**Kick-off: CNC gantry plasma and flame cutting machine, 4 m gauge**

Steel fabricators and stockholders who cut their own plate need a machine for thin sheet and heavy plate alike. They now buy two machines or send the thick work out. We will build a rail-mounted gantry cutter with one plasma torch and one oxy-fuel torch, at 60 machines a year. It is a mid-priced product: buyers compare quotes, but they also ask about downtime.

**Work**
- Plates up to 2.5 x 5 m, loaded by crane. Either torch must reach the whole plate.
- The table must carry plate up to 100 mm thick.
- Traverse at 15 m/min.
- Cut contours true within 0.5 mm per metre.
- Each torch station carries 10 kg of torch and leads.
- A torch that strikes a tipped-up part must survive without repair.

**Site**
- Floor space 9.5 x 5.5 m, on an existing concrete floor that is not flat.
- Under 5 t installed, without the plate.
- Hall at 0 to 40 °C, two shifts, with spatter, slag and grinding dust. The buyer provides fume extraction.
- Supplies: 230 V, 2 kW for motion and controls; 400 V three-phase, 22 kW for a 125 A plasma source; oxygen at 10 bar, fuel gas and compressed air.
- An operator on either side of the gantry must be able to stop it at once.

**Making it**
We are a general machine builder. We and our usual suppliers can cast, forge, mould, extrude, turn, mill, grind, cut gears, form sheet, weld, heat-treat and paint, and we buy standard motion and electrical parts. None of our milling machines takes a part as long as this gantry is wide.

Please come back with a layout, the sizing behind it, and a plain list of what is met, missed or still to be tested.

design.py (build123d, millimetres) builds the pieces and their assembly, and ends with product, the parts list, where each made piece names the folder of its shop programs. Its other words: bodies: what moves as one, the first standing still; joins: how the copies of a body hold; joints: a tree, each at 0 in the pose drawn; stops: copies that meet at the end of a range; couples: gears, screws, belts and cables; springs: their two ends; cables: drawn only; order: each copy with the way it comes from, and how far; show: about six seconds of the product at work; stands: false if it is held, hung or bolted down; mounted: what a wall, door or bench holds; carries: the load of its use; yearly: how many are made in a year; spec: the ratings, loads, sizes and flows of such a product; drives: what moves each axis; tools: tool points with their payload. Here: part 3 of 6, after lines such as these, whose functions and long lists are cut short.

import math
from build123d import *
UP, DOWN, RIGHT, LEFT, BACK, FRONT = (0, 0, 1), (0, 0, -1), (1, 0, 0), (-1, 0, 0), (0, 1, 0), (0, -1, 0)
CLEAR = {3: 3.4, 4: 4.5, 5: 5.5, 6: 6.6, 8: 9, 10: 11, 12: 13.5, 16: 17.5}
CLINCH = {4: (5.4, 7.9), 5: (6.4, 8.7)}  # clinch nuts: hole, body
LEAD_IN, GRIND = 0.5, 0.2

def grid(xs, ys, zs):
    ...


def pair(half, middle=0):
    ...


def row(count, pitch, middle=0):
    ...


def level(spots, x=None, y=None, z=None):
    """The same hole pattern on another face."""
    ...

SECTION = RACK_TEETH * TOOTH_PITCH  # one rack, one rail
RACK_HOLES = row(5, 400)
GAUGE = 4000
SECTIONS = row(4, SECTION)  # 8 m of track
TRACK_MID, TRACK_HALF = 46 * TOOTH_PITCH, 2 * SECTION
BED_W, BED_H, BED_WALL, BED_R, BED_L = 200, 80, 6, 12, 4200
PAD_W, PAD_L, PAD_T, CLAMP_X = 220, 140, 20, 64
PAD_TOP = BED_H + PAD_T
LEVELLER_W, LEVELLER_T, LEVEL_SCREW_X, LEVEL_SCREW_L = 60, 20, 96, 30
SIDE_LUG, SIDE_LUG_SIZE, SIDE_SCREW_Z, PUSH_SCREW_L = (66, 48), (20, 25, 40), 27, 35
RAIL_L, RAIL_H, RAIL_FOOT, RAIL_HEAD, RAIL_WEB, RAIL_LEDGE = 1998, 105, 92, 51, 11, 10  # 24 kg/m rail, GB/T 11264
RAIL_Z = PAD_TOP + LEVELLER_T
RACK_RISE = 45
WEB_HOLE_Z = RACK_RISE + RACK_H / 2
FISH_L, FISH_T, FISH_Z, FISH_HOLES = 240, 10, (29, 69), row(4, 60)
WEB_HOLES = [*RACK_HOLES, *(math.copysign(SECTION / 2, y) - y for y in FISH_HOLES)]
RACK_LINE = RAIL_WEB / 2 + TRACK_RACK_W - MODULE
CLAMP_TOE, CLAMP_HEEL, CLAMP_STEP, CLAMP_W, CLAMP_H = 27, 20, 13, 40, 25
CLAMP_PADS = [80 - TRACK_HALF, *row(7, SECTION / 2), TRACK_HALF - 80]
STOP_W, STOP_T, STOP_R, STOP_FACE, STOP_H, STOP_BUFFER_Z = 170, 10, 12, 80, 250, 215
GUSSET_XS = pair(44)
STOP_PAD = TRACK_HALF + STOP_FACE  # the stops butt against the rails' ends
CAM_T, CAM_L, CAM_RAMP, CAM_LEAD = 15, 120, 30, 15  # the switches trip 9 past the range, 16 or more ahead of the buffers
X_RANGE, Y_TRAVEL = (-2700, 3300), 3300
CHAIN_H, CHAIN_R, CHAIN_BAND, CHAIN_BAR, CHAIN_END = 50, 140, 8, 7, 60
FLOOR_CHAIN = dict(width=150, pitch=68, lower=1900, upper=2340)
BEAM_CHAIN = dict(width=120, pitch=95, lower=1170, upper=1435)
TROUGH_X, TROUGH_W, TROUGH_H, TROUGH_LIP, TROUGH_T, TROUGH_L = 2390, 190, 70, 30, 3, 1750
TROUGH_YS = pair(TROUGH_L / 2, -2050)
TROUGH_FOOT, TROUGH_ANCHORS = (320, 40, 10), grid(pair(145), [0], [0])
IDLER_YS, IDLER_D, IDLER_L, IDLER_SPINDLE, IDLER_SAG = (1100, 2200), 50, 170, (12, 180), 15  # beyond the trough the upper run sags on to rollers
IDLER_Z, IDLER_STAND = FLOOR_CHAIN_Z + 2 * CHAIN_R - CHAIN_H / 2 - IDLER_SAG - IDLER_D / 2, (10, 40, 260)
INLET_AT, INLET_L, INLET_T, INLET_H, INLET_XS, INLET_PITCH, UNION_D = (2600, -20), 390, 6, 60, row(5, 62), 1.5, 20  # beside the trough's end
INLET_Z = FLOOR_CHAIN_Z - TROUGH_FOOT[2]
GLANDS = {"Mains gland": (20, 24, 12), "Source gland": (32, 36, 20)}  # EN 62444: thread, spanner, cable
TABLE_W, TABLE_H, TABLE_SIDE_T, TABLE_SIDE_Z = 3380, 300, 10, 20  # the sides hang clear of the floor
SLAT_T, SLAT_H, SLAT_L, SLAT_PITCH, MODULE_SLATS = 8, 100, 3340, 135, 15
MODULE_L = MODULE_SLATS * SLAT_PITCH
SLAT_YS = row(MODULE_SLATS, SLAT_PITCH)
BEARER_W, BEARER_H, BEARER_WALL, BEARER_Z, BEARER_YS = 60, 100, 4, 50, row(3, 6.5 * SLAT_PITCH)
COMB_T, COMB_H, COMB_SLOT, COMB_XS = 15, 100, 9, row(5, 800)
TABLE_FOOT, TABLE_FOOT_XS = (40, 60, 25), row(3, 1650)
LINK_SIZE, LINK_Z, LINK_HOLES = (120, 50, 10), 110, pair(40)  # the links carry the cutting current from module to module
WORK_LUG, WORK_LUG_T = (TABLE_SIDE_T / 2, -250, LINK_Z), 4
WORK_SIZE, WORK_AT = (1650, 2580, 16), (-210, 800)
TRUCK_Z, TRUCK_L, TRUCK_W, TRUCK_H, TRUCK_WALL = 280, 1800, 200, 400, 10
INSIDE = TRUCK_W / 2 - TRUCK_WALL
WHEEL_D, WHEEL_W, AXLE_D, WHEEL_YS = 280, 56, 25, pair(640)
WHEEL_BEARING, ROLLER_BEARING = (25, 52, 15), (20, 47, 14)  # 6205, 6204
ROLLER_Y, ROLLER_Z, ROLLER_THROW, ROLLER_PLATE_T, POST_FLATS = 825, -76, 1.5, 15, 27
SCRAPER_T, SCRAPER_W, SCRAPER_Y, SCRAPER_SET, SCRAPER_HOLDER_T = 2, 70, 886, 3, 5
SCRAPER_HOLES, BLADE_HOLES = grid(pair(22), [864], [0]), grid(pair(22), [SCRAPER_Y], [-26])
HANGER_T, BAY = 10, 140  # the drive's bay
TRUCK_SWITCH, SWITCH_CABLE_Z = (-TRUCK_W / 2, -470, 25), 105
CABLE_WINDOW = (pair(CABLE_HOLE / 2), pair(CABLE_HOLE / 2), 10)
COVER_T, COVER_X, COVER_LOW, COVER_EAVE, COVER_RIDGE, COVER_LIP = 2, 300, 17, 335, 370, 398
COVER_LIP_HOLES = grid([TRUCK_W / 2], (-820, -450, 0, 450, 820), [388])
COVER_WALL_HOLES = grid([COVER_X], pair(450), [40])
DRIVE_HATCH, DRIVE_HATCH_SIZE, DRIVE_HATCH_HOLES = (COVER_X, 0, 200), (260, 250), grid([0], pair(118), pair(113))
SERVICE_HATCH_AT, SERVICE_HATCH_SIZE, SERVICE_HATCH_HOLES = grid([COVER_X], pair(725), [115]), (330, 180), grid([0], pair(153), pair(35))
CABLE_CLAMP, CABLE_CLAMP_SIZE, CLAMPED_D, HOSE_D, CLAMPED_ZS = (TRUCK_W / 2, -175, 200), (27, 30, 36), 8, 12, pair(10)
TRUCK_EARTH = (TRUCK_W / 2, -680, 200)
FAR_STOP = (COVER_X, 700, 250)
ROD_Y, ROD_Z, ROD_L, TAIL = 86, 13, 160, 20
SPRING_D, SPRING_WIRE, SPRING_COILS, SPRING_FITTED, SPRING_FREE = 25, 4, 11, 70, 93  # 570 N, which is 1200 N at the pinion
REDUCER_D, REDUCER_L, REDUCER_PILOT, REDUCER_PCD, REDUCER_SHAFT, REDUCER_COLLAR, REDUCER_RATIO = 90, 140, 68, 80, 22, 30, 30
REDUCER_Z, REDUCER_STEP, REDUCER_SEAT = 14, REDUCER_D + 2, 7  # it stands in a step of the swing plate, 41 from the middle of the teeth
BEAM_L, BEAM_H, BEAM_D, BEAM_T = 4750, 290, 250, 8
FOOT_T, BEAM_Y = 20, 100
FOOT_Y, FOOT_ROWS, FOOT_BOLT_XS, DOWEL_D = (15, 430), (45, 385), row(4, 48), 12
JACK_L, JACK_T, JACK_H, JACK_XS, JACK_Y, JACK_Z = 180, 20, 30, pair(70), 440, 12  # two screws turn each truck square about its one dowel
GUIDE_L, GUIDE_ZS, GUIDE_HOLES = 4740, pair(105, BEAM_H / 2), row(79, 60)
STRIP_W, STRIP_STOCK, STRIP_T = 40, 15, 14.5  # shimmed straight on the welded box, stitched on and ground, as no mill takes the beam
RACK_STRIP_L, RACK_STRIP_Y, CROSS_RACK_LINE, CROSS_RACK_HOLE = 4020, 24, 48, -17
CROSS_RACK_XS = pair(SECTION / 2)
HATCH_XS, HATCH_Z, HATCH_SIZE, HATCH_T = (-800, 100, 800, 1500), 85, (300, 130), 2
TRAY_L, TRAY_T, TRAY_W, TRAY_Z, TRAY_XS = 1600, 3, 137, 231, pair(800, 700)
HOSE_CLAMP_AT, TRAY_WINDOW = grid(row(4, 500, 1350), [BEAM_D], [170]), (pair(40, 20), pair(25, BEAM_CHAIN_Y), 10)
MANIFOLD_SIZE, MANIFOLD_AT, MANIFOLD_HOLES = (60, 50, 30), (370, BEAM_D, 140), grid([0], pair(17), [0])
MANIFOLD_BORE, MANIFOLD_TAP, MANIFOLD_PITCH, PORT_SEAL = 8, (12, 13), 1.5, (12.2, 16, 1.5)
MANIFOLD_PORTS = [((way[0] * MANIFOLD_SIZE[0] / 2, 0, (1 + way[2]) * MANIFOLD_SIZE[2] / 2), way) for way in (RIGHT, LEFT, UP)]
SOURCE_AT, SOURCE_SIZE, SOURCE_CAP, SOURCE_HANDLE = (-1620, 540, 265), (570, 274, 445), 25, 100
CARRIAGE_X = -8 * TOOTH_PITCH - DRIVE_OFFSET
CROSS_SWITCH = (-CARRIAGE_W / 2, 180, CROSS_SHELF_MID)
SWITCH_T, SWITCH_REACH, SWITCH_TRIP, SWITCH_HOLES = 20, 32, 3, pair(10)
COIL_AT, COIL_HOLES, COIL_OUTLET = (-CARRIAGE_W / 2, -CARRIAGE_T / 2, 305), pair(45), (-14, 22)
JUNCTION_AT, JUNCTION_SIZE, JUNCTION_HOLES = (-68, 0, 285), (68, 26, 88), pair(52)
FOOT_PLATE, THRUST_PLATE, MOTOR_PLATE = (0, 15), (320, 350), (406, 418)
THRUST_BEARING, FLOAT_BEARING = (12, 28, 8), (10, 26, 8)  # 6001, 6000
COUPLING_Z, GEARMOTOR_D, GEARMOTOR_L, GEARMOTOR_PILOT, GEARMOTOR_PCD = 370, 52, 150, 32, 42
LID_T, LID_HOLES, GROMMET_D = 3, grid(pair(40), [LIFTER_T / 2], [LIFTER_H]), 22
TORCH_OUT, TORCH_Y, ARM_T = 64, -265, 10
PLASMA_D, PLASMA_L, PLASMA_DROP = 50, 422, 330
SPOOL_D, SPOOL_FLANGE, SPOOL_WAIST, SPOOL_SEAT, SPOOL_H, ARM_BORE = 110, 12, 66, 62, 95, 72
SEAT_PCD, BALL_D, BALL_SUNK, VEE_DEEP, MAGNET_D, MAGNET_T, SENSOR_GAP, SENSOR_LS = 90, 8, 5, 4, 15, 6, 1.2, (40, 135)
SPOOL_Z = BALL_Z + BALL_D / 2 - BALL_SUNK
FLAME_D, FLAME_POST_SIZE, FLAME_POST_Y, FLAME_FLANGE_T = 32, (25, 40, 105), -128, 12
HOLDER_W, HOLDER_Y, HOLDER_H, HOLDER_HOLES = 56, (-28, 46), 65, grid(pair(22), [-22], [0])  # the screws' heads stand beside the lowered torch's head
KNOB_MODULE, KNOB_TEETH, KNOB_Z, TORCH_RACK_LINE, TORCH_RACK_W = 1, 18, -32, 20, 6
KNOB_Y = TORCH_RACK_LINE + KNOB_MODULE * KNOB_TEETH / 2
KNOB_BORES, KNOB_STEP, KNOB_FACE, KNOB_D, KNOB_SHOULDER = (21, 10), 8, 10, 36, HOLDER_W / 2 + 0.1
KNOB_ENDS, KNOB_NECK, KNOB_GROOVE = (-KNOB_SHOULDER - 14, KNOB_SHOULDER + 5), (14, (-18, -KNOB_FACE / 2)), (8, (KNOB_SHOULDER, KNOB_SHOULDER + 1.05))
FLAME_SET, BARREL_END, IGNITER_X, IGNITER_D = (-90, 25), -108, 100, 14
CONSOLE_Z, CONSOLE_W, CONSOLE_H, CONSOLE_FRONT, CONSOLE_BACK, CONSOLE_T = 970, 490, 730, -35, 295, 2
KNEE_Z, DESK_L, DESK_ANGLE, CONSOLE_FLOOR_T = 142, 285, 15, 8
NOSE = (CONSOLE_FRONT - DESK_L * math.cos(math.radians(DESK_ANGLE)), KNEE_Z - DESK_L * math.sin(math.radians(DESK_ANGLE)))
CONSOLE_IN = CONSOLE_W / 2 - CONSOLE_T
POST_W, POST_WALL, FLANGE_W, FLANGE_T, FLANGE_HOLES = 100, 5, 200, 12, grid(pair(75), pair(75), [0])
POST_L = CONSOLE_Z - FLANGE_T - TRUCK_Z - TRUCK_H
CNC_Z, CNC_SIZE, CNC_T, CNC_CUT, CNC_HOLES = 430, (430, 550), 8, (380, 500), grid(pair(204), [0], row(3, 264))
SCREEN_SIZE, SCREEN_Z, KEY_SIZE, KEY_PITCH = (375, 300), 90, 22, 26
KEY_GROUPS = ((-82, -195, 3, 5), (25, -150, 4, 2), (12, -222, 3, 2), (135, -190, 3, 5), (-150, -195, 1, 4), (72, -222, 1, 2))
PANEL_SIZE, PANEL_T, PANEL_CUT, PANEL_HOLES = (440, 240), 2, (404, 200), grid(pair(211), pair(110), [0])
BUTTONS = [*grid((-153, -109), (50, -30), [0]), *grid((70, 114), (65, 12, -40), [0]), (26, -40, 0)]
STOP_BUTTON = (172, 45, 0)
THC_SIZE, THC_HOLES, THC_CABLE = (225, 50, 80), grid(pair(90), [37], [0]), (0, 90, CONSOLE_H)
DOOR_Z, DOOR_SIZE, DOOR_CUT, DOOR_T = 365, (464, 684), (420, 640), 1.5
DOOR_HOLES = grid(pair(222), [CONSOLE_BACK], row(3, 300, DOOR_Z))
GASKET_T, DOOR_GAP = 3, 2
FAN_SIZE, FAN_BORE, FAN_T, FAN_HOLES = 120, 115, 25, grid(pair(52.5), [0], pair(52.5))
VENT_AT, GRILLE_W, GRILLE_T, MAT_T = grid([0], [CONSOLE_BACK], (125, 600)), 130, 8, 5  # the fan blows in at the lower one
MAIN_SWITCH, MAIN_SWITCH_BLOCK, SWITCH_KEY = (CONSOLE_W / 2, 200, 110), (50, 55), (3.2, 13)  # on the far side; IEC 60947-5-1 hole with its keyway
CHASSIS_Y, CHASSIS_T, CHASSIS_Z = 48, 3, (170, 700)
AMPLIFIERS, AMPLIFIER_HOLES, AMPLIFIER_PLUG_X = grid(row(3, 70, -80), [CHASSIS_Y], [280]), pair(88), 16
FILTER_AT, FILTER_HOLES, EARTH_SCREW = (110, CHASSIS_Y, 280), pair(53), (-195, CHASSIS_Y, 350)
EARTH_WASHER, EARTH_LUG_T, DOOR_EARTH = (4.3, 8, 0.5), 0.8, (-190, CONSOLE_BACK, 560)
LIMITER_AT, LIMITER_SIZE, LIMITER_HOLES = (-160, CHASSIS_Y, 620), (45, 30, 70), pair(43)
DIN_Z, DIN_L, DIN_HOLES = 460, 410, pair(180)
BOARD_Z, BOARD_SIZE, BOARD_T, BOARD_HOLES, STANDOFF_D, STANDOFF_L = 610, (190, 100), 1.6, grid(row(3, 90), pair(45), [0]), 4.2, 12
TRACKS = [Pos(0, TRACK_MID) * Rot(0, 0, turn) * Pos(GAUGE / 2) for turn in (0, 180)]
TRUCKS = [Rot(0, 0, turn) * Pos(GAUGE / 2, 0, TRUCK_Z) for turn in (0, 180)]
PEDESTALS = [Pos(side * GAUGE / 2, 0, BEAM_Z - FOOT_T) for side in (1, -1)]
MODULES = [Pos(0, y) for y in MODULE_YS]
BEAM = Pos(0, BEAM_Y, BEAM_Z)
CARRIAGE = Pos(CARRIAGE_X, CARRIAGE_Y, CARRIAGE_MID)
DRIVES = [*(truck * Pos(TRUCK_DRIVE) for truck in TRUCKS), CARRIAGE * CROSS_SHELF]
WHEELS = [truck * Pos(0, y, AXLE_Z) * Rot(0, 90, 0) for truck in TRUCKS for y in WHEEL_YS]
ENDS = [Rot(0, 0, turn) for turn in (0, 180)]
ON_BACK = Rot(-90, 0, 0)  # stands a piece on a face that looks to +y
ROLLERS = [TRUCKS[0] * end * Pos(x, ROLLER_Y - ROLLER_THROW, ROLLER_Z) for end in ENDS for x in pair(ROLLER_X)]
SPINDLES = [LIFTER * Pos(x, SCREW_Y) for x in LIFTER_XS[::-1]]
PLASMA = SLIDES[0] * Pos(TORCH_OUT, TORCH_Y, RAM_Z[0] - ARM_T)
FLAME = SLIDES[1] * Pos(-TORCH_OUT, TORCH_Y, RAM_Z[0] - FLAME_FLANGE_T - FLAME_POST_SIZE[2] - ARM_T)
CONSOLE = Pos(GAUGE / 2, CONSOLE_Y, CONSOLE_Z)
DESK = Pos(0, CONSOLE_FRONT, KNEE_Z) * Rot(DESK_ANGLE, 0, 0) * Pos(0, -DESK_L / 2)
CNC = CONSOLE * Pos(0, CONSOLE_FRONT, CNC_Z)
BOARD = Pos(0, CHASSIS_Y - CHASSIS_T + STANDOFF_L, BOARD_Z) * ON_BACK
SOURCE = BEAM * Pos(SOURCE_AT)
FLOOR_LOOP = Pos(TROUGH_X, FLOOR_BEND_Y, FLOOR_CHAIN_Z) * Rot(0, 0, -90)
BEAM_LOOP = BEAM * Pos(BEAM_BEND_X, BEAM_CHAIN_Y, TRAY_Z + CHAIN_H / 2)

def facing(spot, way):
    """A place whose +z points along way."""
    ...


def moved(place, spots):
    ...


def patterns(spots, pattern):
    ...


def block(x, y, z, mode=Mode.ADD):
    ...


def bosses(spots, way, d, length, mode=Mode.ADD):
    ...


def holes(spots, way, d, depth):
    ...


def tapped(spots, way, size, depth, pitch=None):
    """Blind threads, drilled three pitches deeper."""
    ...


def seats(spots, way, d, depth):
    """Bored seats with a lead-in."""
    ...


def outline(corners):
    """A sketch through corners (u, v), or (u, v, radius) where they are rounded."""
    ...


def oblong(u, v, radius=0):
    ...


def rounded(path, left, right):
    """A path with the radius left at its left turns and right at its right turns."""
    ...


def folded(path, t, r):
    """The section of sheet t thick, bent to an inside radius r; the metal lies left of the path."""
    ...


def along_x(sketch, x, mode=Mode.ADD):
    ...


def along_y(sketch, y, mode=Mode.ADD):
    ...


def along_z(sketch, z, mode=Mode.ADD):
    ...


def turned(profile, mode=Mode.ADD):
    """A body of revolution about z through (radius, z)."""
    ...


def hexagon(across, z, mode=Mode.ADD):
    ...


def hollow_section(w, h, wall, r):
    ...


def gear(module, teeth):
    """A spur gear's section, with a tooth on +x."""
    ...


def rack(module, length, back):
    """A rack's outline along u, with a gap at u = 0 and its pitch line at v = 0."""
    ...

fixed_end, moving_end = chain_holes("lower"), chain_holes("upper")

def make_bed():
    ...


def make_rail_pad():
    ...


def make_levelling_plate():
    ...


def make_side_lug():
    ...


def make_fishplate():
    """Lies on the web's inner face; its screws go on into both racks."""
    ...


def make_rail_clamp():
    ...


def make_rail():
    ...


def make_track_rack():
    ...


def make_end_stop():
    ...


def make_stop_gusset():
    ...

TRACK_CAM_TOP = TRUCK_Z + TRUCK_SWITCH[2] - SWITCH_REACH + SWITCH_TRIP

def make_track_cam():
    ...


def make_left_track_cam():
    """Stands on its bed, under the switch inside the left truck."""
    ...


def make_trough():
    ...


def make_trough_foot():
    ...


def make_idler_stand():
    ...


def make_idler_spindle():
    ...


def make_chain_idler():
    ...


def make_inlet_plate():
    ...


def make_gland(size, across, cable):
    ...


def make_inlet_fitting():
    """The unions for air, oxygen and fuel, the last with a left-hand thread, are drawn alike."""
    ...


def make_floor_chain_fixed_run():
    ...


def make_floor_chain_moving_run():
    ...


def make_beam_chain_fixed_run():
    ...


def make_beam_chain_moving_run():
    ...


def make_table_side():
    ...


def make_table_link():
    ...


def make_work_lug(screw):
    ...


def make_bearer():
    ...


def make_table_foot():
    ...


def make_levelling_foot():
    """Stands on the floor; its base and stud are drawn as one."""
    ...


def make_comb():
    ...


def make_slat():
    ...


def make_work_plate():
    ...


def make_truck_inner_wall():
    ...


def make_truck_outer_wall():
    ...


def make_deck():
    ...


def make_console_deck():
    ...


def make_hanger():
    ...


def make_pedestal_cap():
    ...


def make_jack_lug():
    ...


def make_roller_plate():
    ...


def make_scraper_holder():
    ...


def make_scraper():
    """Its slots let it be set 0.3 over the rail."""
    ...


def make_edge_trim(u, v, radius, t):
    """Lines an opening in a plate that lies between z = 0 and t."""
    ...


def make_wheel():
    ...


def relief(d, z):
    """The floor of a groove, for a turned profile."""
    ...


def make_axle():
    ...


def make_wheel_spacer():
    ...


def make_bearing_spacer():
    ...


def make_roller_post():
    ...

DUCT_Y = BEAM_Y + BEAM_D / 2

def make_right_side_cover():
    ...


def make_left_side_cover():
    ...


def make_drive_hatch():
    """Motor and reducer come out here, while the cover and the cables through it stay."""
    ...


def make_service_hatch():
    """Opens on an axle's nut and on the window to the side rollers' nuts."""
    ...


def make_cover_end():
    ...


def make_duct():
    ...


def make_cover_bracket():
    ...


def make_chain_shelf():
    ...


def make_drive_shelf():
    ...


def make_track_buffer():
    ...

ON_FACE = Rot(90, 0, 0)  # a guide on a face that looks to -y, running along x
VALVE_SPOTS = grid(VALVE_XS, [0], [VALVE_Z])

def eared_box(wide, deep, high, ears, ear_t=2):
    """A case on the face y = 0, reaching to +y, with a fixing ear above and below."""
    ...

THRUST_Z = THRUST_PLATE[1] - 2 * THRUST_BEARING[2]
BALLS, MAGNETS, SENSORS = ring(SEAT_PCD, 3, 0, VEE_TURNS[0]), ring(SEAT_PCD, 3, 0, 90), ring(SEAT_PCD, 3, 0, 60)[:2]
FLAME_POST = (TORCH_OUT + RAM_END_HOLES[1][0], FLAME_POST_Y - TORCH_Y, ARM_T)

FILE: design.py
def make_flame_arm():
    (x, y, _), half = FLAME_POST, HOLDER_W / 2 + 2
    with BuildPart() as arm:
        along_z(outline([(-half, -half, 5), (half, -half, 5), (half, 25, 20), (x + 18, y - 30, 10), (x + 18, y + 25, 5), (x - 20, y + 25, 10), (-half, 45, 20)]), (0, ARM_T))
        holes([(0, 0, 0)], UP, 44, ARM_T)
        holes([FLAME_POST], UP, CLEAR[12], ARM_T)
        holes(HOLDER_HOLES, UP, CLEAR[5], ARM_T)
    return arm.part


RACK_SLOT = (TORCH_RACK_W + 0.2, TORCH_RACK_LINE + 2)


def make_flame_holder():
    half = HOLDER_W / 2
    with BuildPart() as holder:
        along_z(oblong(pair(half), HOLDER_Y, 4), (-HOLDER_H, 0))
        seats([(0, 0, 0)], DOWN, FLAME_D, HOLDER_H)
        block(pair(RACK_SLOT[0] / 2), (0, RACK_SLOT[1]), (-HOLDER_H, 0), Mode.SUBTRACT)
        seats([(-half, KNOB_Y, KNOB_Z)], RIGHT, KNOB_BORES[0], half + KNOB_STEP)
        holes([(-half, KNOB_Y, KNOB_Z)], RIGHT, KNOB_BORES[1], HOLDER_W)
        holes([(0, 0, KNOB_Z)], FRONT, 8, -HOLDER_Y[0])
        tapped(HOLDER_HOLES, DOWN, 5, 12)
    return holder.part


def height_knob_profile():
    """Knob, journal, pinion blank, journal and the groove of an 8 mm E-clip."""
    (low, end), r, face = KNOB_ENDS, KNOB_D / 2, KNOB_FACE / 2
    big, small, tip = KNOB_BORES[0] / 2 - 0.03, KNOB_BORES[1] / 2 - 0.03, KNOB_MODULE * (KNOB_TEETH / 2 + 1)
    return [(0, low), (r - 1, low), (r, low + 1), (r, -KNOB_SHOULDER - 1), (r - 1, -KNOB_SHOULDER), (big, -KNOB_SHOULDER), (big, KNOB_NECK[1][0]), *relief(*KNOB_NECK), (tip, -face), (tip, face),
            (small, face), (small, KNOB_SHOULDER), *relief(*KNOB_GROOVE), (small, KNOB_GROOVE[1][1]), (small, end - LEAD_IN), (small - LEAD_IN, end), (0, end)]


def make_height_knob():
    with BuildPart() as knob:
        turned(height_knob_profile())
        holes([(0, 0, -KNOB_FACE / 2)], UP, KNOB_BORES[0], KNOB_FACE)
        along_z(gear(KNOB_MODULE, KNOB_TEETH), pair(KNOB_FACE / 2))
    return knob.part


FLAME_INLETS = [(-11, -6, 220), (11, -6, 220), (0, 13, 220)]
FLAME_HEAD = ARM_T - FLAME_SET[0]


def make_flame_torch():
    """Machine torch with its rack and three valves; z = 0 is the top of its holder."""
    pitch = math.pi * KNOB_MODULE
    with BuildPart() as torch:
        bosses([(0, 0, BARREL_END)], UP, FLAME_D - 0.06, FLAME_HEAD - BARREL_END)
        along_x(Pos(TORCH_RACK_LINE, KNOB_Z + 10 * pitch) * Rot(0, 0, -90) * rack(KNOB_MODULE, 42 * pitch, 6), pair(TORCH_RACK_W / 2))
        along_z(oblong(pair(24), (-18, 24), 8), (FLAME_HEAD, FLAME_INLETS[0][2]))
        for spot, way in (((-24, 0, 130), LEFT), ((24, 0, 130), RIGHT), ((0, -18, 195), FRONT)):
            bosses([spot], way, 9, 14)
            bosses([Vector(spot) + Vector(way) * 14], way, 24, 9)
        holes([(0, 0, BARREL_END)], UP, 16, 20)
    return torch.part


def make_flame_nozzle():
    with BuildPart() as nozzle:
        turned([(0.8, -131), (4, -131), (7, -112), (7, -70), (9, -70), (9, -14), (12, -14), (12, 0), (8, 0), (8, 20), (3, 20), (3, -100), (0.8, -110)])
    return nozzle.part


ARRESTOR_L = 115


def make_flashback_arrestor():
    with BuildPart() as arrestor:
        turned([(2.5, 0), (8, 0), (8, 16), (6, 16), (6, 24), (9.5, 26), (9.5, 84), (6, 88), (6, 96), (4, 96), (4, ARRESTOR_L), (2.5, ARRESTOR_L)])
    return arrestor.part


IGNITER_BRACKET_Z = -HOLDER_H - FLAME_SET[1] - ARM_T


def make_igniter_bracket():
    with BuildPart() as bracket:
        with BuildSketch():
            Circle(FLAME_D / 2 + 10)
            add(oblong((0, IGNITER_X), pair(9)))
            with Locations((IGNITER_X, 0)):
                Circle(IGNITER_D / 2 + 8)
        extrude(amount=ARM_T)
        holes([(0, 0, 0)], UP, FLAME_D + 0.3, ARM_T)
        holes([(IGNITER_X, 0, 0)], UP, IGNITER_D + 0.3, ARM_T)
        holes(grid((0, IGNITER_X), [0], [ARM_T / 2]), FRONT, 5, FLAME_D)
    return bracket.part


def make_igniter():
    with BuildPart() as igniter:
        bosses([(0, 0, -40)], UP, IGNITER_D - 0.04, 130)
        with BuildLine(Plane.XZ) as neck:
            FilletPolyline((0, -40), (0, -85), (-35, -125), radius=30)
        with BuildSketch(Plane.XY.offset(-40)):
            Circle(5)
        sweep(path=neck.line)
    return igniter.part


# ---------------------------------------------------------------- console

CONSOLE_PATH = [(CONSOLE_BACK, CONSOLE_H), (CONSOLE_FRONT, CONSOLE_H), (CONSOLE_FRONT, KNEE_Z), NOSE, (NOSE[0], 0)]


def make_console_post():
    with BuildPart() as post:
        along_z(hollow_section(POST_W, POST_W, POST_WALL, 2 * POST_WALL), (0, POST_L))
    return post.part


def post_holes(size, z):
    along_z(oblong(*CABLE_WINDOW), z, Mode.SUBTRACT)
    holes(level(FLANGE_HOLES, z=z[0]), UP, size, z[1] - z[0])


def make_post_flange():
    with BuildPart() as flange:
        along_z(oblong(pair(FLANGE_W / 2), pair(FLANGE_W / 2), 15), (-FLANGE_T, 0))
        post_holes(CLEAR[8], (-FLANGE_T, 0))
    return flange.part


def make_console_floor():
    with BuildPart() as floor:
        block(pair(CONSOLE_IN), (NOSE[0] + CONSOLE_T, CONSOLE_BACK - CONSOLE_T), (0, CONSOLE_FLOOR_T))
        post_holes(8, (0, CONSOLE_FLOOR_T))
    return floor.part


def lane(k):
    """Offsets that keep sixteen cables side by side along x, y and z."""
    return [(i - 1.5) * 16 for i in (k % 4, k // 4, (k + k // 4) % 4)]


def make_cable_seal():
    """Shuts the console's floor; its membranes are drawn open to the thickest cable."""
    with BuildPart() as seal:
        add(make_edge_trim(*CABLE_WINDOW, CONSOLE_FLOOR_T))
        along_z(oblong(*CABLE_WINDOW), (0, CONSOLE_FLOOR_T))
        holes(level([lane(k) for k in range(14)], z=0), UP, CLAMPED_D, CONSOLE_FLOOR_T)
        holes([(0, 0, 0)], UP, GLANDS["Mains gland"][2], CONSOLE_FLOOR_T)
    return seal.part


def make_console_shell():
    face = (CONSOLE_FRONT, CONSOLE_FRONT + CONSOLE_T)
    with BuildPart() as shell:
        along_x(folded(CONSOLE_PATH, CONSOLE_T, CONSOLE_T), pair(CONSOLE_IN))
        along_y(oblong(pair(CNC_CUT[0] / 2), pair(CNC_CUT[1] / 2, CNC_Z), 3), face, Mode.SUBTRACT)
        holes(moved(Pos(0, CONSOLE_FRONT, CNC_Z), CNC_HOLES), BACK, CLINCH[4][0], CONSOLE_T)
        extrude(DESK * oblong(pair(PANEL_CUT[0] / 2), pair(PANEL_CUT[1] / 2), 5), -CONSOLE_T, mode=Mode.SUBTRACT)
        holes(moved(DESK, PANEL_HOLES), -Plane(DESK).z_dir, CLINCH[4][0], CONSOLE_T)
        holes(level(THC_HOLES, z=CONSOLE_H), DOWN, CLINCH[4][0], CONSOLE_T)
        holes([THC_CABLE], DOWN, GROMMET_D, CONSOLE_T)
    return shell.part


def make_console_side():
    with BuildPart() as side:
        along_x(outline([*rounded(CONSOLE_PATH, 2 * CONSOLE_T, CONSOLE_T), (CONSOLE_BACK, 0)]), pair(CONSOLE_T / 2))
    return side.part


def make_switch_side():
    _, y, z = MAIN_SWITCH
    with BuildPart() as side:
        add(make_console_side())
        holes([(-CONSOLE_T / 2, y, z)], RIGHT, 22.5, CONSOLE_T)
        block(pair(CONSOLE_T / 2), pair(SWITCH_KEY[0] / 2, y), (z, z + SWITCH_KEY[1]), Mode.SUBTRACT)
    return side.part


def make_switch_handle():
    """With its plate and keyed neck; a padlock goes through the grip."""
    with BuildPart() as handle:
        along_z(oblong(pair(32), pair(32), 5), (0, 5))
        turned([(0, -14), (11, -14), (11, 5), (26, 5), (26, 15, 2), (0, 15)])
        along_z(oblong(pair(6), pair(25), 5), (15, 35))
        holes([(-6, 14, 25)], RIGHT, 8, 12)
        block(pair(SWITCH_KEY[0] / 2 - 0.1), (0, SWITCH_KEY[1] - 0.2), (0.2 - CONSOLE_T, 0))
    return handle.part


def make_main_switch():
    wide, deep = MAIN_SWITCH_BLOCK
    with BuildPart() as switch:
        along_z(oblong(pair(wide / 2), pair(wide / 2), 3), (-deep, 0))
        holes([(0, 0, 0)], DOWN, 22, 14)
    return switch.part


def make_door_frame():
    y = (CONSOLE_BACK - CONSOLE_T, CONSOLE_BACK)
    with BuildPart() as frame:
        block(pair(CONSOLE_IN), y, (0, CONSOLE_H - CONSOLE_T))
        along_y(oblong(pair(DOOR_CUT[0] / 2), pair(DOOR_CUT[1] / 2, DOOR_Z), 10), y, Mode.SUBTRACT)
        holes(DOOR_HOLES, FRONT, CLINCH[4][0], CONSOLE_T)
    return frame.part


DOOR_OUTLINE = (pair(DOOR_SIZE[0] / 2), pair(DOOR_SIZE[1] / 2, DOOR_Z), 8)


def make_door():
    with BuildPart() as door:
        along_y(oblong(*DOOR_OUTLINE), (CONSOLE_BACK, CONSOLE_BACK + DOOR_T))
        holes(VENT_AT, BACK, FAN_BORE, DOOR_T)
        holes([*DOOR_HOLES, DOOR_EARTH, *patterns(VENT_AT, FAN_HOLES)], BACK, CLEAR[4], DOOR_T)
    return door.part


def make_door_gasket():
    """Drawn at its free thickness; the door squeezes it by a third."""
    y = (CONSOLE_BACK, CONSOLE_BACK + GASKET_T)
    with BuildPart() as gasket:
        along_y(oblong(*DOOR_OUTLINE), y)
        along_y(oblong(pair(DOOR_CUT[0] / 2), pair(DOOR_CUT[1] / 2, DOOR_Z), 10), y, Mode.SUBTRACT)
        holes(DOOR_HOLES, BACK, CLEAR[4], GASKET_T)
    return gasket.part


def make_filter_grille():
    with BuildPart() as grille:
        along_y(oblong(pair(GRILLE_W / 2), pair(GRILLE_W / 2), 8), (0, GRILLE_T))
        holes([(0, 0, 0)], BACK, FAN_SIZE, GRILLE_T)
        for z in row(11, 10):
            block(pair(FAN_SIZE / 2 + 1), (MAT_T, GRILLE_T), pair(1.5, z))
        holes(FAN_HOLES, BACK, CLEAR[4], GRILLE_T)
    return grille.part


def make_filter_mat():
    with BuildPart() as mat:
        bosses([(0, 0, 0)], BACK, FAN_SIZE, MAT_T)
    return mat.part


AMPLIFIER_SCREWS = patterns(AMPLIFIERS, grid([0], [0], AMPLIFIER_HOLES)) + patterns([FILTER_AT], grid([0], [0], FILTER_HOLES)) + patterns([LIMITER_AT], grid([0], [0], LIMITER_HOLES))
DIN_SCREWS = grid(DIN_HOLES, [CHASSIS_Y], [DIN_Z])
CHASSIS_HOLES = [*AMPLIFIER_SCREWS, *DIN_SCREWS, EARTH_SCREW]


def make_chassis_plate():
    y = (CHASSIS_Y - CHASSIS_T, CHASSIS_Y)
    with BuildPart() as plate:
        block(pair(CONSOLE_IN), y, CHASSIS_Z)
        along_y(oblong((130, 220), (540, 600), 12), y, Mode.SUBTRACT)  # cables to the CNC
        holes(CHASSIS_HOLES, FRONT, CLINCH[4][0], CHASSIS_T)
        holes(level(moved(BOARD, BOARD_HOLES), y=CHASSIS_Y), FRONT, STANDOFF_D, CHASSIS_T)
    return plate.part


def make_desk_panel():
    with BuildPart() as panel:
        along_z(oblong(pair(PANEL_SIZE[0] / 2), pair(PANEL_SIZE[1] / 2), 5), (0, PANEL_T))
        holes(PANEL_HOLES, UP, CLEAR[4], PANEL_T)
        holes(BUTTONS, UP, 16.3, PANEL_T)
        holes([STOP_BUTTON], UP, 22.5, PANEL_T)
    return panel.part


def make_push_button():
    with BuildPart() as button:
        turned([(0, -34), (7, -34), (7, -14), (8, -14), (8, 0), (11, 0), (11, 4), (8.5, 5), (8.5, 8, 1), (0, 8)])
    return button.part


def make_stop_button():
    with BuildPart() as button:
        turned([(0, -45), (10, -45), (10, -14), (11, -14), (11, 0), (15, 0), (15, 10), (9, 10), (9, 20), (20, 20), (20, 30, 7), (0, 32)])
    return button.part


def make_cnc_unit():
    (wide, high), (cut_w, cut_h) = CNC_SIZE, CNC_CUT
    with BuildPart() as unit:
        along_y(oblong(pair(wide / 2), pair(high / 2), 6), (-CNC_T, 0))
        along_y(oblong(pair(cut_w / 2 - 2), pair(cut_h / 2 - 2), 4), (0, 55))
        block(pair(SCREEN_SIZE[0] / 2 + 1.5), (-CNC_T, 4 - CNC_T), pair(SCREEN_SIZE[1] / 2 + 1.5, SCREEN_Z), Mode.SUBTRACT)
        add(make_cnc_keypad(), mode=Mode.SUBTRACT)
        holes(CNC_HOLES, FRONT, CLEAR[4], CNC_T)
    return unit.part


def make_cnc_screen():
    with BuildPart() as screen:
        block(pair(SCREEN_SIZE[0] / 2), (1 - CNC_T, 3 - CNC_T), pair(SCREEN_SIZE[1] / 2, SCREEN_Z))
    return screen.part


def make_screen_tape():
    """The foam tape that the pane is bedded on."""
    with BuildPart() as tape:
        for inset, mode in ((0, Mode.ADD), (10, Mode.SUBTRACT)):
            block(pair(SCREEN_SIZE[0] / 2 - inset), (3 - CNC_T, 4 - CNC_T), pair(SCREEN_SIZE[1] / 2 - inset, SCREEN_Z), mode)
    return tape.part


CNC_KEYS = [*grid(row(8, 42.5), [1 - CNC_T], [-92]), *(spot for x, z, wide, high in KEY_GROUPS for spot in grid(row(wide, KEY_PITCH, x), [1 - CNC_T], row(high, KEY_PITCH, z)))]


def make_cnc_keypad():
    """The keys stand on one mat, which lies behind the unit's face."""
    with BuildPart() as pad:
        block(pair(175), (3 - CNC_T, 4 - CNC_T), (-265, -75))
        with Locations(*CNC_KEYS):
            Box(KEY_SIZE, 4, KEY_SIZE)
    return pad.part


def make_height_controller():
    wide, deep, high = THC_SIZE
    with BuildPart() as unit:
        along_y(oblong(pair(wide / 2), (0, high), 3), pair(deep / 2))
        block(pair(wide / 2 - 10), (deep / 2, deep / 2 + 22), (0, 2))
        block((-90, 15), (-deep / 2, 2 - deep / 2), (28, 64), Mode.SUBTRACT)
        bosses(grid([40], [-deep / 2], [45]), FRONT, 20, 14)
        bosses(grid((70, 94), [-deep / 2], (28, 54)), FRONT, 14, 2)
        holes(THC_HOLES, UP, CLEAR[4], 2)
    return unit.part


def make_height_display():
    with BuildPart() as display:
        block((-90, 15), (1 - THC_SIZE[1] / 2, 2 - THC_SIZE[1] / 2), (28, 64))
    return display.part


def make_servo_amplifier():
    with BuildPart() as amplifier:
        eared_box(55, 150, 160, AMPLIFIER_HOLES)
        for x in row(3, 6, -17):
            block(pair(1.5, x), (8, 110), pair(80), Mode.SUBTRACT)  # heat sink
        for y in (70, 100, 130):
            block(pair(9, AMPLIFIER_PLUG_X), pair(11, y), (-92, -80))  # mains, motor and encoder plugs
    return amplifier.part

def make_mains_filter():
    with BuildPart() as case:
        eared_box(55, 40, 90, FILTER_HOLES)
    return case.part


def make_current_limiter():
    with BuildPart() as case:
        eared_box(*LIMITER_SIZE, LIMITER_HOLES)
    return case.part


def make_din_rail():
    """EN 60715, 35 x 7.5."""
    with BuildPart() as rail:
        along_x(folded([(6.5, 17.5), (6.5, 13.5), (0, 13.5), (0, -13.5), (6.5, -13.5), (6.5, -17.5)], 1, 0.5), pair(DIN_L / 2))
        holes(grid(DIN_HOLES, [0], [0]), BACK, CLEAR[4], 1)
    return rail.part


def din_device(wide, deep, high):
    """Clips on the rail's edges."""
    with BuildPart() as device:
        along_x(outline([(4, -high / 2), (0.7 * deep, -high / 2), (0.7 * deep, -22), (deep, -22), (deep, 22), (0.7 * deep, 22), (0.7 * deep, high / 2), (4, high / 2)]), pair(wide / 2))
        along_x(outline([(4, -16.7), (6.5, -16.7), (6.5, -17.5), (7.5, -17.5), (7.5, 17.5), (6.5, 17.5), (6.5, 16.7), (4, 16.7)]), pair(wide / 2), Mode.SUBTRACT)
    return device.part


DIN_XS = dict(earth=-190, breaker=-157, branch=-128, contactor=-94, supply=(-42, 14), safety=56, fuses=83, terminals=150)


def make_earth_block():
    return din_device(24, 48, 56)


def make_breaker(poles):
    return din_device(18 * poles, 78, 82)


def make_contactor():
    return din_device(45, 92, 78)


def make_safety_relay():
    return din_device(22.5, 115, 100)


def make_power_supply():
    return din_device(50, 115, 125)


def make_fuse_block():
    return din_device(25, 68, 72)


def make_terminal_strip():
    return din_device(104, 68, 90)


def make_earth_lug():
    with BuildPart() as lug:  # DIN 46234, 4 - 2.5
        along_z(oblong((-4, 9), pair(4), 3), (0, EARTH_LUG_T))
        bosses([(6, 0, 2.5)], RIGHT, 4.5, 7)
        holes([(0, 0, 0)], UP, EARTH_WASHER[0], EARTH_LUG_T)
    return lug.part


def make_relay_board():
    with BuildPart() as board:
        block(pair(BOARD_SIZE[0] / 2), pair(BOARD_SIZE[1] / 2), (0, BOARD_T))
        holes(BOARD_HOLES, UP, 3.2, BOARD_T)
    return board.part


def make_fan():
    with BuildPart() as fan:
        along_y(oblong(pair(FAN_SIZE / 2), pair(FAN_SIZE / 2), 6), (-FAN_T, 0))
        holes([(0, 0, 0)], FRONT, FAN_BORE, FAN_T)
        bosses([(0, 0, 0)], FRONT, 42, FAN_T - 2)
        with Locations(*(Pos(0, -FAN_T / 2) * Rot(0, turn, 0) * Rot(35, 0, 0) for turn in (0, 60, 120))):
            Box(FAN_SIZE - 3, 1.5, 22)  # blades and struts as one
        holes(FAN_HOLES, FRONT, CLEAR[4], FAN_T)
    return fan.part


# ---------------------------------------------------------------- standard parts

HEADS = {3: (5.5, 2.5), 4: (7, 3), 5: (8.5, 4), 6: (10, 5), 8: (13, 6), 10: (16, 8), 12: (18, 10), 16: (24, 14)}
BUTTON_HEADS = {3: (5.7, 2), 4: (7.6, 2.5), 5: (9.5, 3), 6: (10.5, 4), 8: (14, 5)}
HEX_HEADS = {6: (10, 4), 12: (18, 7.5)}
NUTS = {4: (7, 3.2), 6: (10, 5.2), 10: (16, 11.4), 12: (18, 6), 16: (24, 19.6), 20: (30, 24)}
WASHERS, LARGE_WASHERS = {5: (5.3, 10, 1), 10: (10.5, 20, 2), 20: (21, 37, 3)}, {8: (8.4, 24, 2), 10: (10.5, 30, 2.5)}


def shank(size, length):
    tip = min(0.12 * size, 0.6)
    return [(0, -length), (size / 2 - tip, -length), (size / 2, tip - length), (size / 2, 0)]


def make_cap_screw(size, length):
    head, key = HEADS[size]
    with BuildPart() as screw:
        turned([*shank(size, length), (head / 2, 0), (head / 2, size), (0, size)])
        hexagon(key, (0.45 * size, size), Mode.SUBTRACT)
    return screw.part


def make_button_screw(size, length):
    head, key = BUTTON_HEADS[size]
    with BuildPart() as screw:
        turned([*shank(size, length), (head / 2, 0), (head / 2, 0.1 * size), (0.36 * head, 0.4 * size), (0.26 * head, 0.55 * size), (0, 0.55 * size)])
        hexagon(key, (0.2 * size, 0.55 * size), Mode.SUBTRACT)
    return screw.part


def make_hex_bolt(size, length):
    across, high = HEX_HEADS[size]
    with BuildPart() as bolt:
        turned([*shank(size, length), (0, 0)])
        hexagon(across, (0, high))
    return bolt.part


def make_set_screw(size, length):
    with BuildPart() as screw:
        turned([*shank(size, length), (0, 0)])
        hexagon(size / 2, (-size / 2, 0), Mode.SUBTRACT)
    return screw.part


def make_rod(size, length):
    with BuildPart() as rod:
        turned([*shank(size, length), (0, 0)])
    return rod.part


def make_nut(size, across=None, high=None):
    across, high = (across, high) if across else NUTS[size]
    with BuildPart() as nut:
        hexagon(across, (0, high))
        holes([(0, 0, 0)], UP, size, high)
    return nut.part


def make_clinch_nut(size):
    hole, body = CLINCH[size]
    with BuildPart() as nut:
        turned([(size / 2, -0.9), (hole / 2, -0.9), (hole / 2, 0), (body / 2, 0), (body / 2, 2), (size / 2, 2)])
    return nut.part


def make_ring(bore, d, high):
    with BuildPart() as washer:
        bosses([(0, 0, 0)], UP, d, high)
        holes([(0, 0, 0)], UP, bore, high)
    return washer.part


def make_inner_ring(bore, d, wide):
    return make_ring(bore, bore + 0.32 * (d - bore), wide)


def make_outer_ring(bore, d, wide):
    return make_ring(bore + 0.32 * (d - bore) + 0.6, d, wide)


def make_dowel(d, length):
    with BuildPart() as dowel:
        turned([(0, 0), (d / 2 - 1.2, 0), (d / 2, 1.2), (d / 2, length - 1.2), (d / 2 - 1.2, length), (0, length)])
    return dowel.part


def make_ball():
    with BuildPart() as ball:
        Sphere(BALL_D / 2)
    return ball.part


def make_magnet():
    with BuildPart() as magnet:
        bosses([(0, 0, 0)], UP, MAGNET_D, MAGNET_T)
    return magnet.part


def make_e_clip():
    with BuildPart() as clip:
        add(make_ring(8, 16, 1))
        block((0, 8), pair(3.4), (0, 1), Mode.SUBTRACT)
    return clip.part


# ---------------------------------------------------------------- assembly

def copies(piece, places):
    return [place * piece for place in places]


def standing(frames, spots, way=None):
    """A place at each spot of each frame; with way, its +z points that way."""
    return [frame * (facing(spot, way) if way else Pos(spot)) for frame in frames for spot in spots]


def driven(frames, spots, way):
    """Screws whose heads bear at the spots and that are driven along way."""
    return standing(frames, spots, -Vector(way))


def at_z(frames, *heights):
    return standing(frames, grid([0], [0], heights))


def upright(spot, way):
    """A cam whose length runs along way, for a switch that stands over spot at the end of its range."""
    return Location(Plane(origin=spot, x_dir=way, z_dir=Vector(way).cross(Vector(UP)))) * Pos(-CAM_LEAD)


Y_RANGE = pair(Y_TRAVEL / 2, -CARRIAGE_X)
PADS = standing(TRACKS, grid([0], CLAMP_PADS, [PAD_TOP]))
CLAMPS = [pad * end * Pos(CLAMP_X, 0, LEVELLER_T) for pad in PADS for end in ENDS]
SIDE_LUGS = [pad * Pos(0, SIDE_LUG[1]) * end * Pos(SIDE_LUG[0]) for pad in PADS for end in ENDS]
FISHPLATES = standing(TRACKS, grid([-RAIL_WEB / 2], row(3, SECTION), [RAIL_Z]))
RAILS = standing(TRACKS, grid([0], SECTIONS, [RAIL_Z]))
STOPS = [track * end * Pos(0, -STOP_PAD, PAD_TOP) for track in TRACKS for end in ENDS]
TROUGHS = [Pos(TROUGH_X, y, TROUGH_FOOT[2]) for y in TROUGH_YS]
INLET = Pos(*INLET_AT, TROUGH_FOOT[2]) * Rot(0, 0, -90)
INLETS = standing([INLET], grid(INLET_XS, [INLET_T / 2], [INLET_Z]), BACK)
INLET_FEET = [Pos(INLET_AT[0] - 110, y) for y in pair((INLET_L - TROUGH_FOOT[1]) / 2, INLET_AT[1])]
IDLER_FEET = [Pos(TROUGH_X, y) for y in IDLER_YS]
IDLERS = [foot * Pos(0, 0, IDLER_Z) * Rot(0, 90, 0) for foot in IDLER_FEET]
IDLER_STANDS = [foot * end * Pos(IDLER_SPINDLE[1] / 2, 0, TROUGH_FOOT[2]) for foot in IDLER_FEET for end in ENDS]
LUGS = [MODULES[1] * Pos((TABLE_W - TABLE_SIDE_T) / 2) * Location(Plane(origin=WORK_LUG, x_dir=BACK, z_dir=RIGHT)),
        *(MODULES[2] * Location(Plane(origin=(side * TABLE_W / 2, MODULE_L / 2 - LINK_HOLES[1], LINK_Z), x_dir=BACK, z_dir=(side, 0, 0))) for side in (1, -1))]
RAIL_LUGS = [Location(Plane(origin=(side * (GAUGE - RAIL_WEB) / 2, TRACK_MID + SECTIONS[-1] + max(WEB_HOLES), RAIL_Z + WEB_HOLE_Z), x_dir=FRONT, z_dir=(-side, 0, 0))) for side in (1, -1)]
LINKS = [module * end * Location(Plane(origin=(TABLE_W / 2, side * MODULE_L / 2, LINK_Z), x_dir=BACK, z_dir=RIGHT)) for module in MODULES[:2] for end, side in zip(ENDS, (1, -1))]
DRIVE_HATCHES, SERVICE_HATCHES, CABLE_CLAMPS = standing(TRUCKS, [DRIVE_HATCH]), standing(TRUCKS, SERVICE_HATCH_AT), standing(TRUCKS, [CABLE_CLAMP])
TRUCK_ENDS = [truck * end for truck in TRUCKS for end in ENDS]
REDUCERS, MOTORS = at_z(DRIVES, REDUCER_Z), at_z(DRIVES, REDUCER_Z + REDUCER_L)
SWITCHES = [TRUCKS[0] * Pos(TRUCK_SWITCH), CARRIAGE * Pos(CROSS_SWITCH), TRUCKS[1] * Pos(TRUCK_SWITCH) * Pos(TRUCK_WALL) * ENDS[1]]  # the left truck's is inside it
FEET = [PEDESTALS[0] * Pos(0, 0, FOOT_T / 2), PEDESTALS[1] * Pos(0, 0, FOOT_T / 2) * Rot(0, 180, 0)]
STRIPS = [BEAM * Pos(0, 0, z) * ON_FACE for z in GUIDE_ZS]
CROSS_RACKS = standing([BEAM], grid(CROSS_RACK_XS, [CROSS_RACK_LINE], [BEAM_H + STRIP_T]))
HATCHES = standing([BEAM], grid(HATCH_XS, [BEAM_D], [HATCH_Z]))
TRAYS = standing([BEAM], grid(TRAY_XS, [0], [0]))
HOSE_CLAMPS = [place * Rot(0, 0, 90) for place in standing([BEAM], HOSE_CLAMP_AT)]
MANIFOLD = BEAM * Pos(MANIFOLD_AT) * ON_BACK
PORTS = [MANIFOLD * facing(spot, way) for spot, way in MANIFOLD_PORTS]
TAILS = at_z(PORTS, PORT_SEAL[2])
SOURCE_CAPS = [SOURCE * end * Pos(SOURCE_SIZE[0] / 2) for end in ENDS]
VALVES = standing([CARRIAGE], VALVE_SPOTS)
COIL, JUNCTION = CARRIAGE * Pos(COIL_AT) * Rot(0, 0, 90), CARRIAGE * Pos(JUNCTION_AT)
LIFT_MOTORS, COUPLINGS = at_z(SPINDLES, MOTOR_PLATE[1]), at_z(SPINDLES, COUPLING_Z)
PLASMA_TIP, SPOOL, COLLAR = at_z([PLASMA], -PLASMA_DROP, SPOOL_Z, SPOOL_Z - SPOOL_H)
SENSOR_FACES = standing([PLASMA], level(SENSORS, z=ARM_T + SENSOR_GAP))
HEIGHT_KNOB = FLAME * Location(Plane(origin=(0, KNOB_Y, KNOB_Z), x_dir=FRONT, z_dir=RIGHT))
IGNITER_BRACKET = FLAME * Pos(0, 0, IGNITER_BRACKET_Z)
PANEL, THC, DOOR = CONSOLE * DESK, CONSOLE * Pos(0, 0, CONSOLE_H), CONSOLE * Pos(0, DOOR_GAP)
FAN, OUTLET = standing([DOOR], VENT_AT)
ISOLATOR = CONSOLE * Location(Plane(origin=MAIN_SWITCH, x_dir=BACK, z_dir=RIGHT))
STOP_BUTTONS = [PANEL * Pos(STOP_BUTTON) * Pos(0, 0, PANEL_T), TRUCKS[1] * facing(FAR_STOP, RIGHT)]
DIN = CONSOLE * Pos(0, CHASSIS_Y, DIN_Z)
EARTHS = [frame * Location(Plane(origin=at, x_dir=UP, z_dir=out)) for frame, at, out in ((CONSOLE, EARTH_SCREW, BACK), (TRUCKS[0], TRUCK_EARTH, RIGHT), (DOOR, DOOR_EARTH, FRONT))]
EARTH_LUGS = at_z(EARTHS, EARTH_WASHER[2])
CONSOLE_NUTS = [*standing([CNC], level(CNC_HOLES, y=CONSOLE_T), BACK), *standing([PANEL], level(PANEL_HOLES, z=-CONSOLE_T), DOWN), *standing([THC], level(THC_HOLES, z=-CONSOLE_T), DOWN),
                *standing([CONSOLE], level(DOOR_HOLES, y=CONSOLE_BACK - CONSOLE_T), FRONT)]
CHAIN_ENDS = [(FLOOR_LOOP, fixed_end(FLOOR_CHAIN)), (FLOOR_LOOP, moving_end(FLOOR_CHAIN)), (BEAM_LOOP, fixed_end(BEAM_CHAIN)), (BEAM_LOOP, moving_end(BEAM_CHAIN))]
BEARING_ZS = (-WHEEL_W / 2, WHEEL_W / 2 - WHEEL_BEARING[2])
THRUST_ZS = (THRUST_Z, THRUST_Z + THRUST_BEARING[2])
SPRING_END, KNOB_REACH = TAIL + SPRING_FITTED, 26

if __name__ == "__main__":
    assembly = Compound(children=[
        *copies(make_bed(), standing(TRACKS, grid([0], pair(BED_L / 2), [0]))),  # Bed
        *copies(make_rail_pad(), standing(TRACKS, grid([0], (-STOP_PAD, *CLAMP_PADS, STOP_PAD), [BED_H]))),  # Rail pad
        *copies(make_side_lug(), SIDE_LUGS),  # Side lug
        *copies(make_levelling_plate(), PADS),  # Levelling plate
        *copies(make_cap_screw(10, LEVEL_SCREW_L), standing(PADS, grid(pair(LEVEL_SCREW_X), [0], [LEVEL_SCREW_L]))),  # Levelling screw
        *copies(make_cap_screw(10, PUSH_SCREW_L), driven(SIDE_LUGS, [(RAIL_FOOT / 2 + PUSH_SCREW_L - SIDE_LUG[0], 0, SIDE_SCREW_Z)], LEFT)),  # Side screw
        *copies(make_rail(), RAILS),  # Rail
        *copies(make_rail_clamp(), CLAMPS),  # Rail clamp
        *copies(make_hex_bolt(12, 60), at_z(CLAMPS, CLAMP_H)),  # Clamp screw
        *copies(make_track_rack(), [rail * Pos(RACK_LINE, 0, RACK_RISE) * Rot(0, 0, -90) for rail in RAILS]),  # Track rack
        *copies(make_cap_screw(8, 25), driven(RAILS, grid([-RAIL_WEB / 2], RACK_HOLES, [WEB_HOLE_Z]), RIGHT)),  # Track rack screw
        *copies(make_fishplate(), FISHPLATES),  # Fishplate
        *copies(make_cap_screw(8, 35), driven(FISHPLATES, grid([-FISH_T], FISH_HOLES, [WEB_HOLE_Z]), RIGHT)),  # Fishplate screw
        *copies(make_end_stop(), STOPS),  # End stop
        *copies(make_stop_gusset(), standing(STOPS, grid(GUSSET_XS, [0], [0]))),  # Stop gusset
        *copies(make_cap_screw(12, 25), standing(STOPS, grid(pair(CLAMP_X), [0], [STOP_T]))),  # End stop screw
        *copies(make_track_buffer(), standing(STOPS, [(0, STOP_FACE, STOP_BUFFER_Z)], BACK)),  # Track buffer
        *copies(make_track_cam(), [upright(((GAUGE - BED_W - CAM_T) / 2, TRUCK_SWITCH[1] + y, TRACK_CAM_TOP), way) for y, way in zip(X_RANGE, (FRONT, BACK))]),  # Track cam
        *copies(make_left_track_cam(), [upright((INSIDE - (GAUGE + SWITCH_T) / 2, y - TRUCK_SWITCH[1], TRACK_CAM_TOP), way) for y, way in zip(X_RANGE, (FRONT, BACK))]),  # Left track cam
        *copies(make_trough_foot(), standing(TROUGHS, grid([0], pair(600), [-TROUGH_FOOT[2]])) + IDLER_FEET + INLET_FEET),  # Trough foot
        *copies(make_trough(), TROUGHS),  # Trough
        *copies(make_idler_stand(), IDLER_STANDS),  # Idler stand
        *copies(make_idler_spindle(), IDLERS),  # Idler spindle
        *copies(make_chain_idler(), at_z(IDLERS, -IDLER_L / 2)),  # Chain idler
        *copies(make_cap_screw(8, 20), driven(IDLER_STANDS, [(IDLER_STAND[0], 0, IDLER_Z - TROUGH_FOOT[2])], LEFT)),  # Idler screw
        INLET * make_inlet_plate(),  # Inlet plate-1
        INLETS[0] * make_gland(*GLANDS["Mains gland"]),  # Mains gland-1
        INLETS[1] * make_gland(*GLANDS["Source gland"]),  # Source gland-1
        *copies(make_inlet_fitting(), INLETS[2:]),  # Inlet fitting
        *copies(make_nut(UNION_D, 24, 5), standing(INLETS[2:], [(0, 0, -INLET_T)], DOWN)),  # Inlet nut
        FLOOR_LOOP * make_floor_chain_fixed_run(),  # Floor chain fixed run-1
        FLOOR_LOOP * make_floor_chain_moving_run(),  # Floor chain moving run-1
        BEAM_LOOP * make_beam_chain_fixed_run(),  # Beam chain fixed run-1
        BEAM_LOOP * make_beam_chain_moving_run(),  # Beam chain moving run-1
        *copies(make_button_screw(5, 12), [place for loop, spots in CHAIN_ENDS for place in at_z(standing([loop], spots), CHAIN_BAR)]),  # Chain screw
        *copies(make_clinch_nut(5), [place for (loop, spots), t in zip(CHAIN_ENDS[::2], (TROUGH_T, TRAY_T)) for place in standing([loop], level(spots, z=-CHAIN_H / 2 - t), DOWN)]),  # Chain nut

        *copies(make_table_side(), standing(MODULES, grid(pair((TABLE_W - TABLE_SIDE_T) / 2), [0], [0]))),  # Table side
        *copies(make_bearer(), standing(MODULES, grid([0], BEARER_YS, [BEARER_Z]))),  # Bearer
        *copies(make_table_foot(), standing(MODULES, grid(TABLE_FOOT_XS, BEARER_YS, [0]))),  # Table foot
        *copies(make_levelling_foot(), standing(MODULES, grid(TABLE_FOOT_XS, BEARER_YS, [0]))),  # Levelling foot
        *copies(make_comb(), standing(MODULES, grid(COMB_XS, [0], [BEARER_Z + BEARER_H]))),  # Comb
        *copies(make_slat(), standing(MODULES, grid([0], SLAT_YS, [TABLE_H - SLAT_H]))),  # Slat
        Pos(*WORK_AT, TABLE_H) * make_work_plate(),  # Work plate-1
        *copies(make_work_lug(10), LUGS),  # Work lug
        *copies(make_ring(*WASHERS[10]), at_z(LUGS, WORK_LUG_T)),  # Work lug washer
        *copies(make_cap_screw(10, 16), at_z(LUGS, WORK_LUG_T + WASHERS[10][2])),  # Work lug screw
        *copies(make_work_lug(8), RAIL_LUGS),  # Rail lug
        *copies(make_cap_screw(8, 30), at_z(RAIL_LUGS, WORK_LUG_T)),  # Rail lug screw
        *copies(make_table_link(), LINKS),  # Table link
        *copies(make_cap_screw(10, 20), standing(LINKS, grid(LINK_HOLES, [0], [LINK_SIZE[2]]))),  # Link screw

        *copies(make_truck_inner_wall(), TRUCKS),  # Truck inner wall
        *copies(make_truck_outer_wall(), TRUCKS),  # Truck outer wall
        *copies(make_deck(), [TRUCK_ENDS[0], *TRUCK_ENDS[2:]]),  # Deck
        TRUCK_ENDS[1] * make_console_deck(),  # Console deck-1
        *copies(make_hanger(), standing(TRUCKS, grid([0], pair(BAY + HANGER_T / 2), [0]))),  # Hanger
        *copies(make_drive_shelf(), DRIVES[:2]),  # Drive shelf
        *copies(make_roller_plate(), TRUCK_ENDS),  # Roller plate
        *copies(make_pedestal_cap(), PEDESTALS),  # Pedestal cap
        *copies(make_jack_lug(), standing(PEDESTALS, [(0, JACK_Y, 0)])),  # Jack lug
        *copies(make_cap_screw(10, PUSH_SCREW_L), driven(PEDESTALS, grid(JACK_XS, [FOOT_Y[1] + PUSH_SCREW_L], [JACK_Z]), FRONT)),  # Squaring screw
        *copies(make_cover_bracket(), standing(TRUCKS, level(COVER_WALL_HOLES, x=0))),  # Cover bracket
        TRUCKS[0] * make_chain_shelf(),  # Chain shelf-1
        *copies(make_scraper_holder(), TRUCK_ENDS),  # Scraper holder
        *copies(make_button_screw(5, 16), driven(TRUCK_ENDS, level(SCRAPER_HOLES, z=-SCRAPER_HOLDER_T), UP)),  # Scraper screw
        *copies(make_scraper(), TRUCK_ENDS),  # Scraper
        *copies(make_ring(*WASHERS[5]), standing(TRUCK_ENDS, level(BLADE_HOLES, y=SCRAPER_Y + SCRAPER_T), BACK)),  # Blade washer
        *copies(make_button_screw(5, 8), driven(TRUCK_ENDS, level(BLADE_HOLES, y=SCRAPER_Y + SCRAPER_T + WASHERS[5][2]), FRONT)),  # Blade screw
        *copies(make_wheel(), WHEELS),  # Wheel
        *copies(make_inner_ring(*WHEEL_BEARING), at_z(WHEELS, *BEARING_ZS)),  # Wheel bearing inner
        *copies(make_outer_ring(*WHEEL_BEARING), at_z(WHEELS, *BEARING_ZS)),  # Wheel bearing outer
        *copies(make_bearing_spacer(), at_z(WHEELS, -BEARING_ZS[1])),  # Bearing spacer
        *copies(make_wheel_spacer(), at_z(WHEELS, -INSIDE, WHEEL_W / 2)),  # Wheel spacer
        *copies(make_axle(), at_z(WHEELS, -TRUCK_W / 2)),  # Axle
        *copies(make_ring(*WASHERS[20]), at_z(WHEELS, TRUCK_W / 2)),  # Axle washer
        *copies(make_nut(20), at_z(WHEELS, TRUCK_W / 2 + WASHERS[20][2])),  # Axle nut
        *copies(make_roller_post(), ROLLERS),  # Roller post
        *copies(make_inner_ring(*ROLLER_BEARING), ROLLERS),  # Side roller inner
        *copies(make_outer_ring(*ROLLER_BEARING), ROLLERS),  # Side roller outer
        *copies(make_ring(*LARGE_WASHERS[8]), at_z(ROLLERS, -LARGE_WASHERS[8][2])),  # Roller washer
        *copies(make_button_screw(8, 16), driven(ROLLERS, [(0, 0, -LARGE_WASHERS[8][2])], UP)),  # Roller screw
        *copies(make_nut(16), standing(ROLLERS, [(0, ROLLER_THROW, ROLLER_PLATE_T - ROLLER_Z)])),  # Roller nut
        TRUCKS[0] * make_right_side_cover(),  # Right side cover-1
        TRUCKS[1] * make_left_side_cover(),  # Left side cover-1
        *copies(make_cover_end(), standing(TRUCKS, grid([0], pair((TRUCK_L - COVER_T) / 2), [0]))),  # Cover end
        *copies(make_duct(), [TRUCKS[0] * Pos(0, DUCT_Y), TRUCKS[1] * Pos(0, -DUCT_Y)]),  # Duct
        *copies(make_button_screw(5, 12), driven(TRUCKS, level(COVER_LIP_HOLES, x=TRUCK_W / 2 + COVER_T), LEFT)),  # Cover lip screw
        *copies(make_button_screw(6, 8), driven(TRUCKS, COVER_WALL_HOLES, LEFT)),  # Cover screw
        *copies(make_drive_hatch(), DRIVE_HATCHES),  # Drive hatch
        *copies(make_clinch_nut(5), standing(DRIVE_HATCHES, level(DRIVE_HATCH_HOLES, x=-COVER_T), LEFT)),  # Drive hatch nut
        *copies(make_button_screw(5, 8), driven(DRIVE_HATCHES, level(DRIVE_HATCH_HOLES, x=COVER_T), LEFT)),  # Drive hatch screw
        *copies(make_service_hatch(), SERVICE_HATCHES),  # Service hatch
        *copies(make_clinch_nut(5), standing(SERVICE_HATCHES, level(SERVICE_HATCH_HOLES, x=-COVER_T), LEFT)),  # Service hatch nut
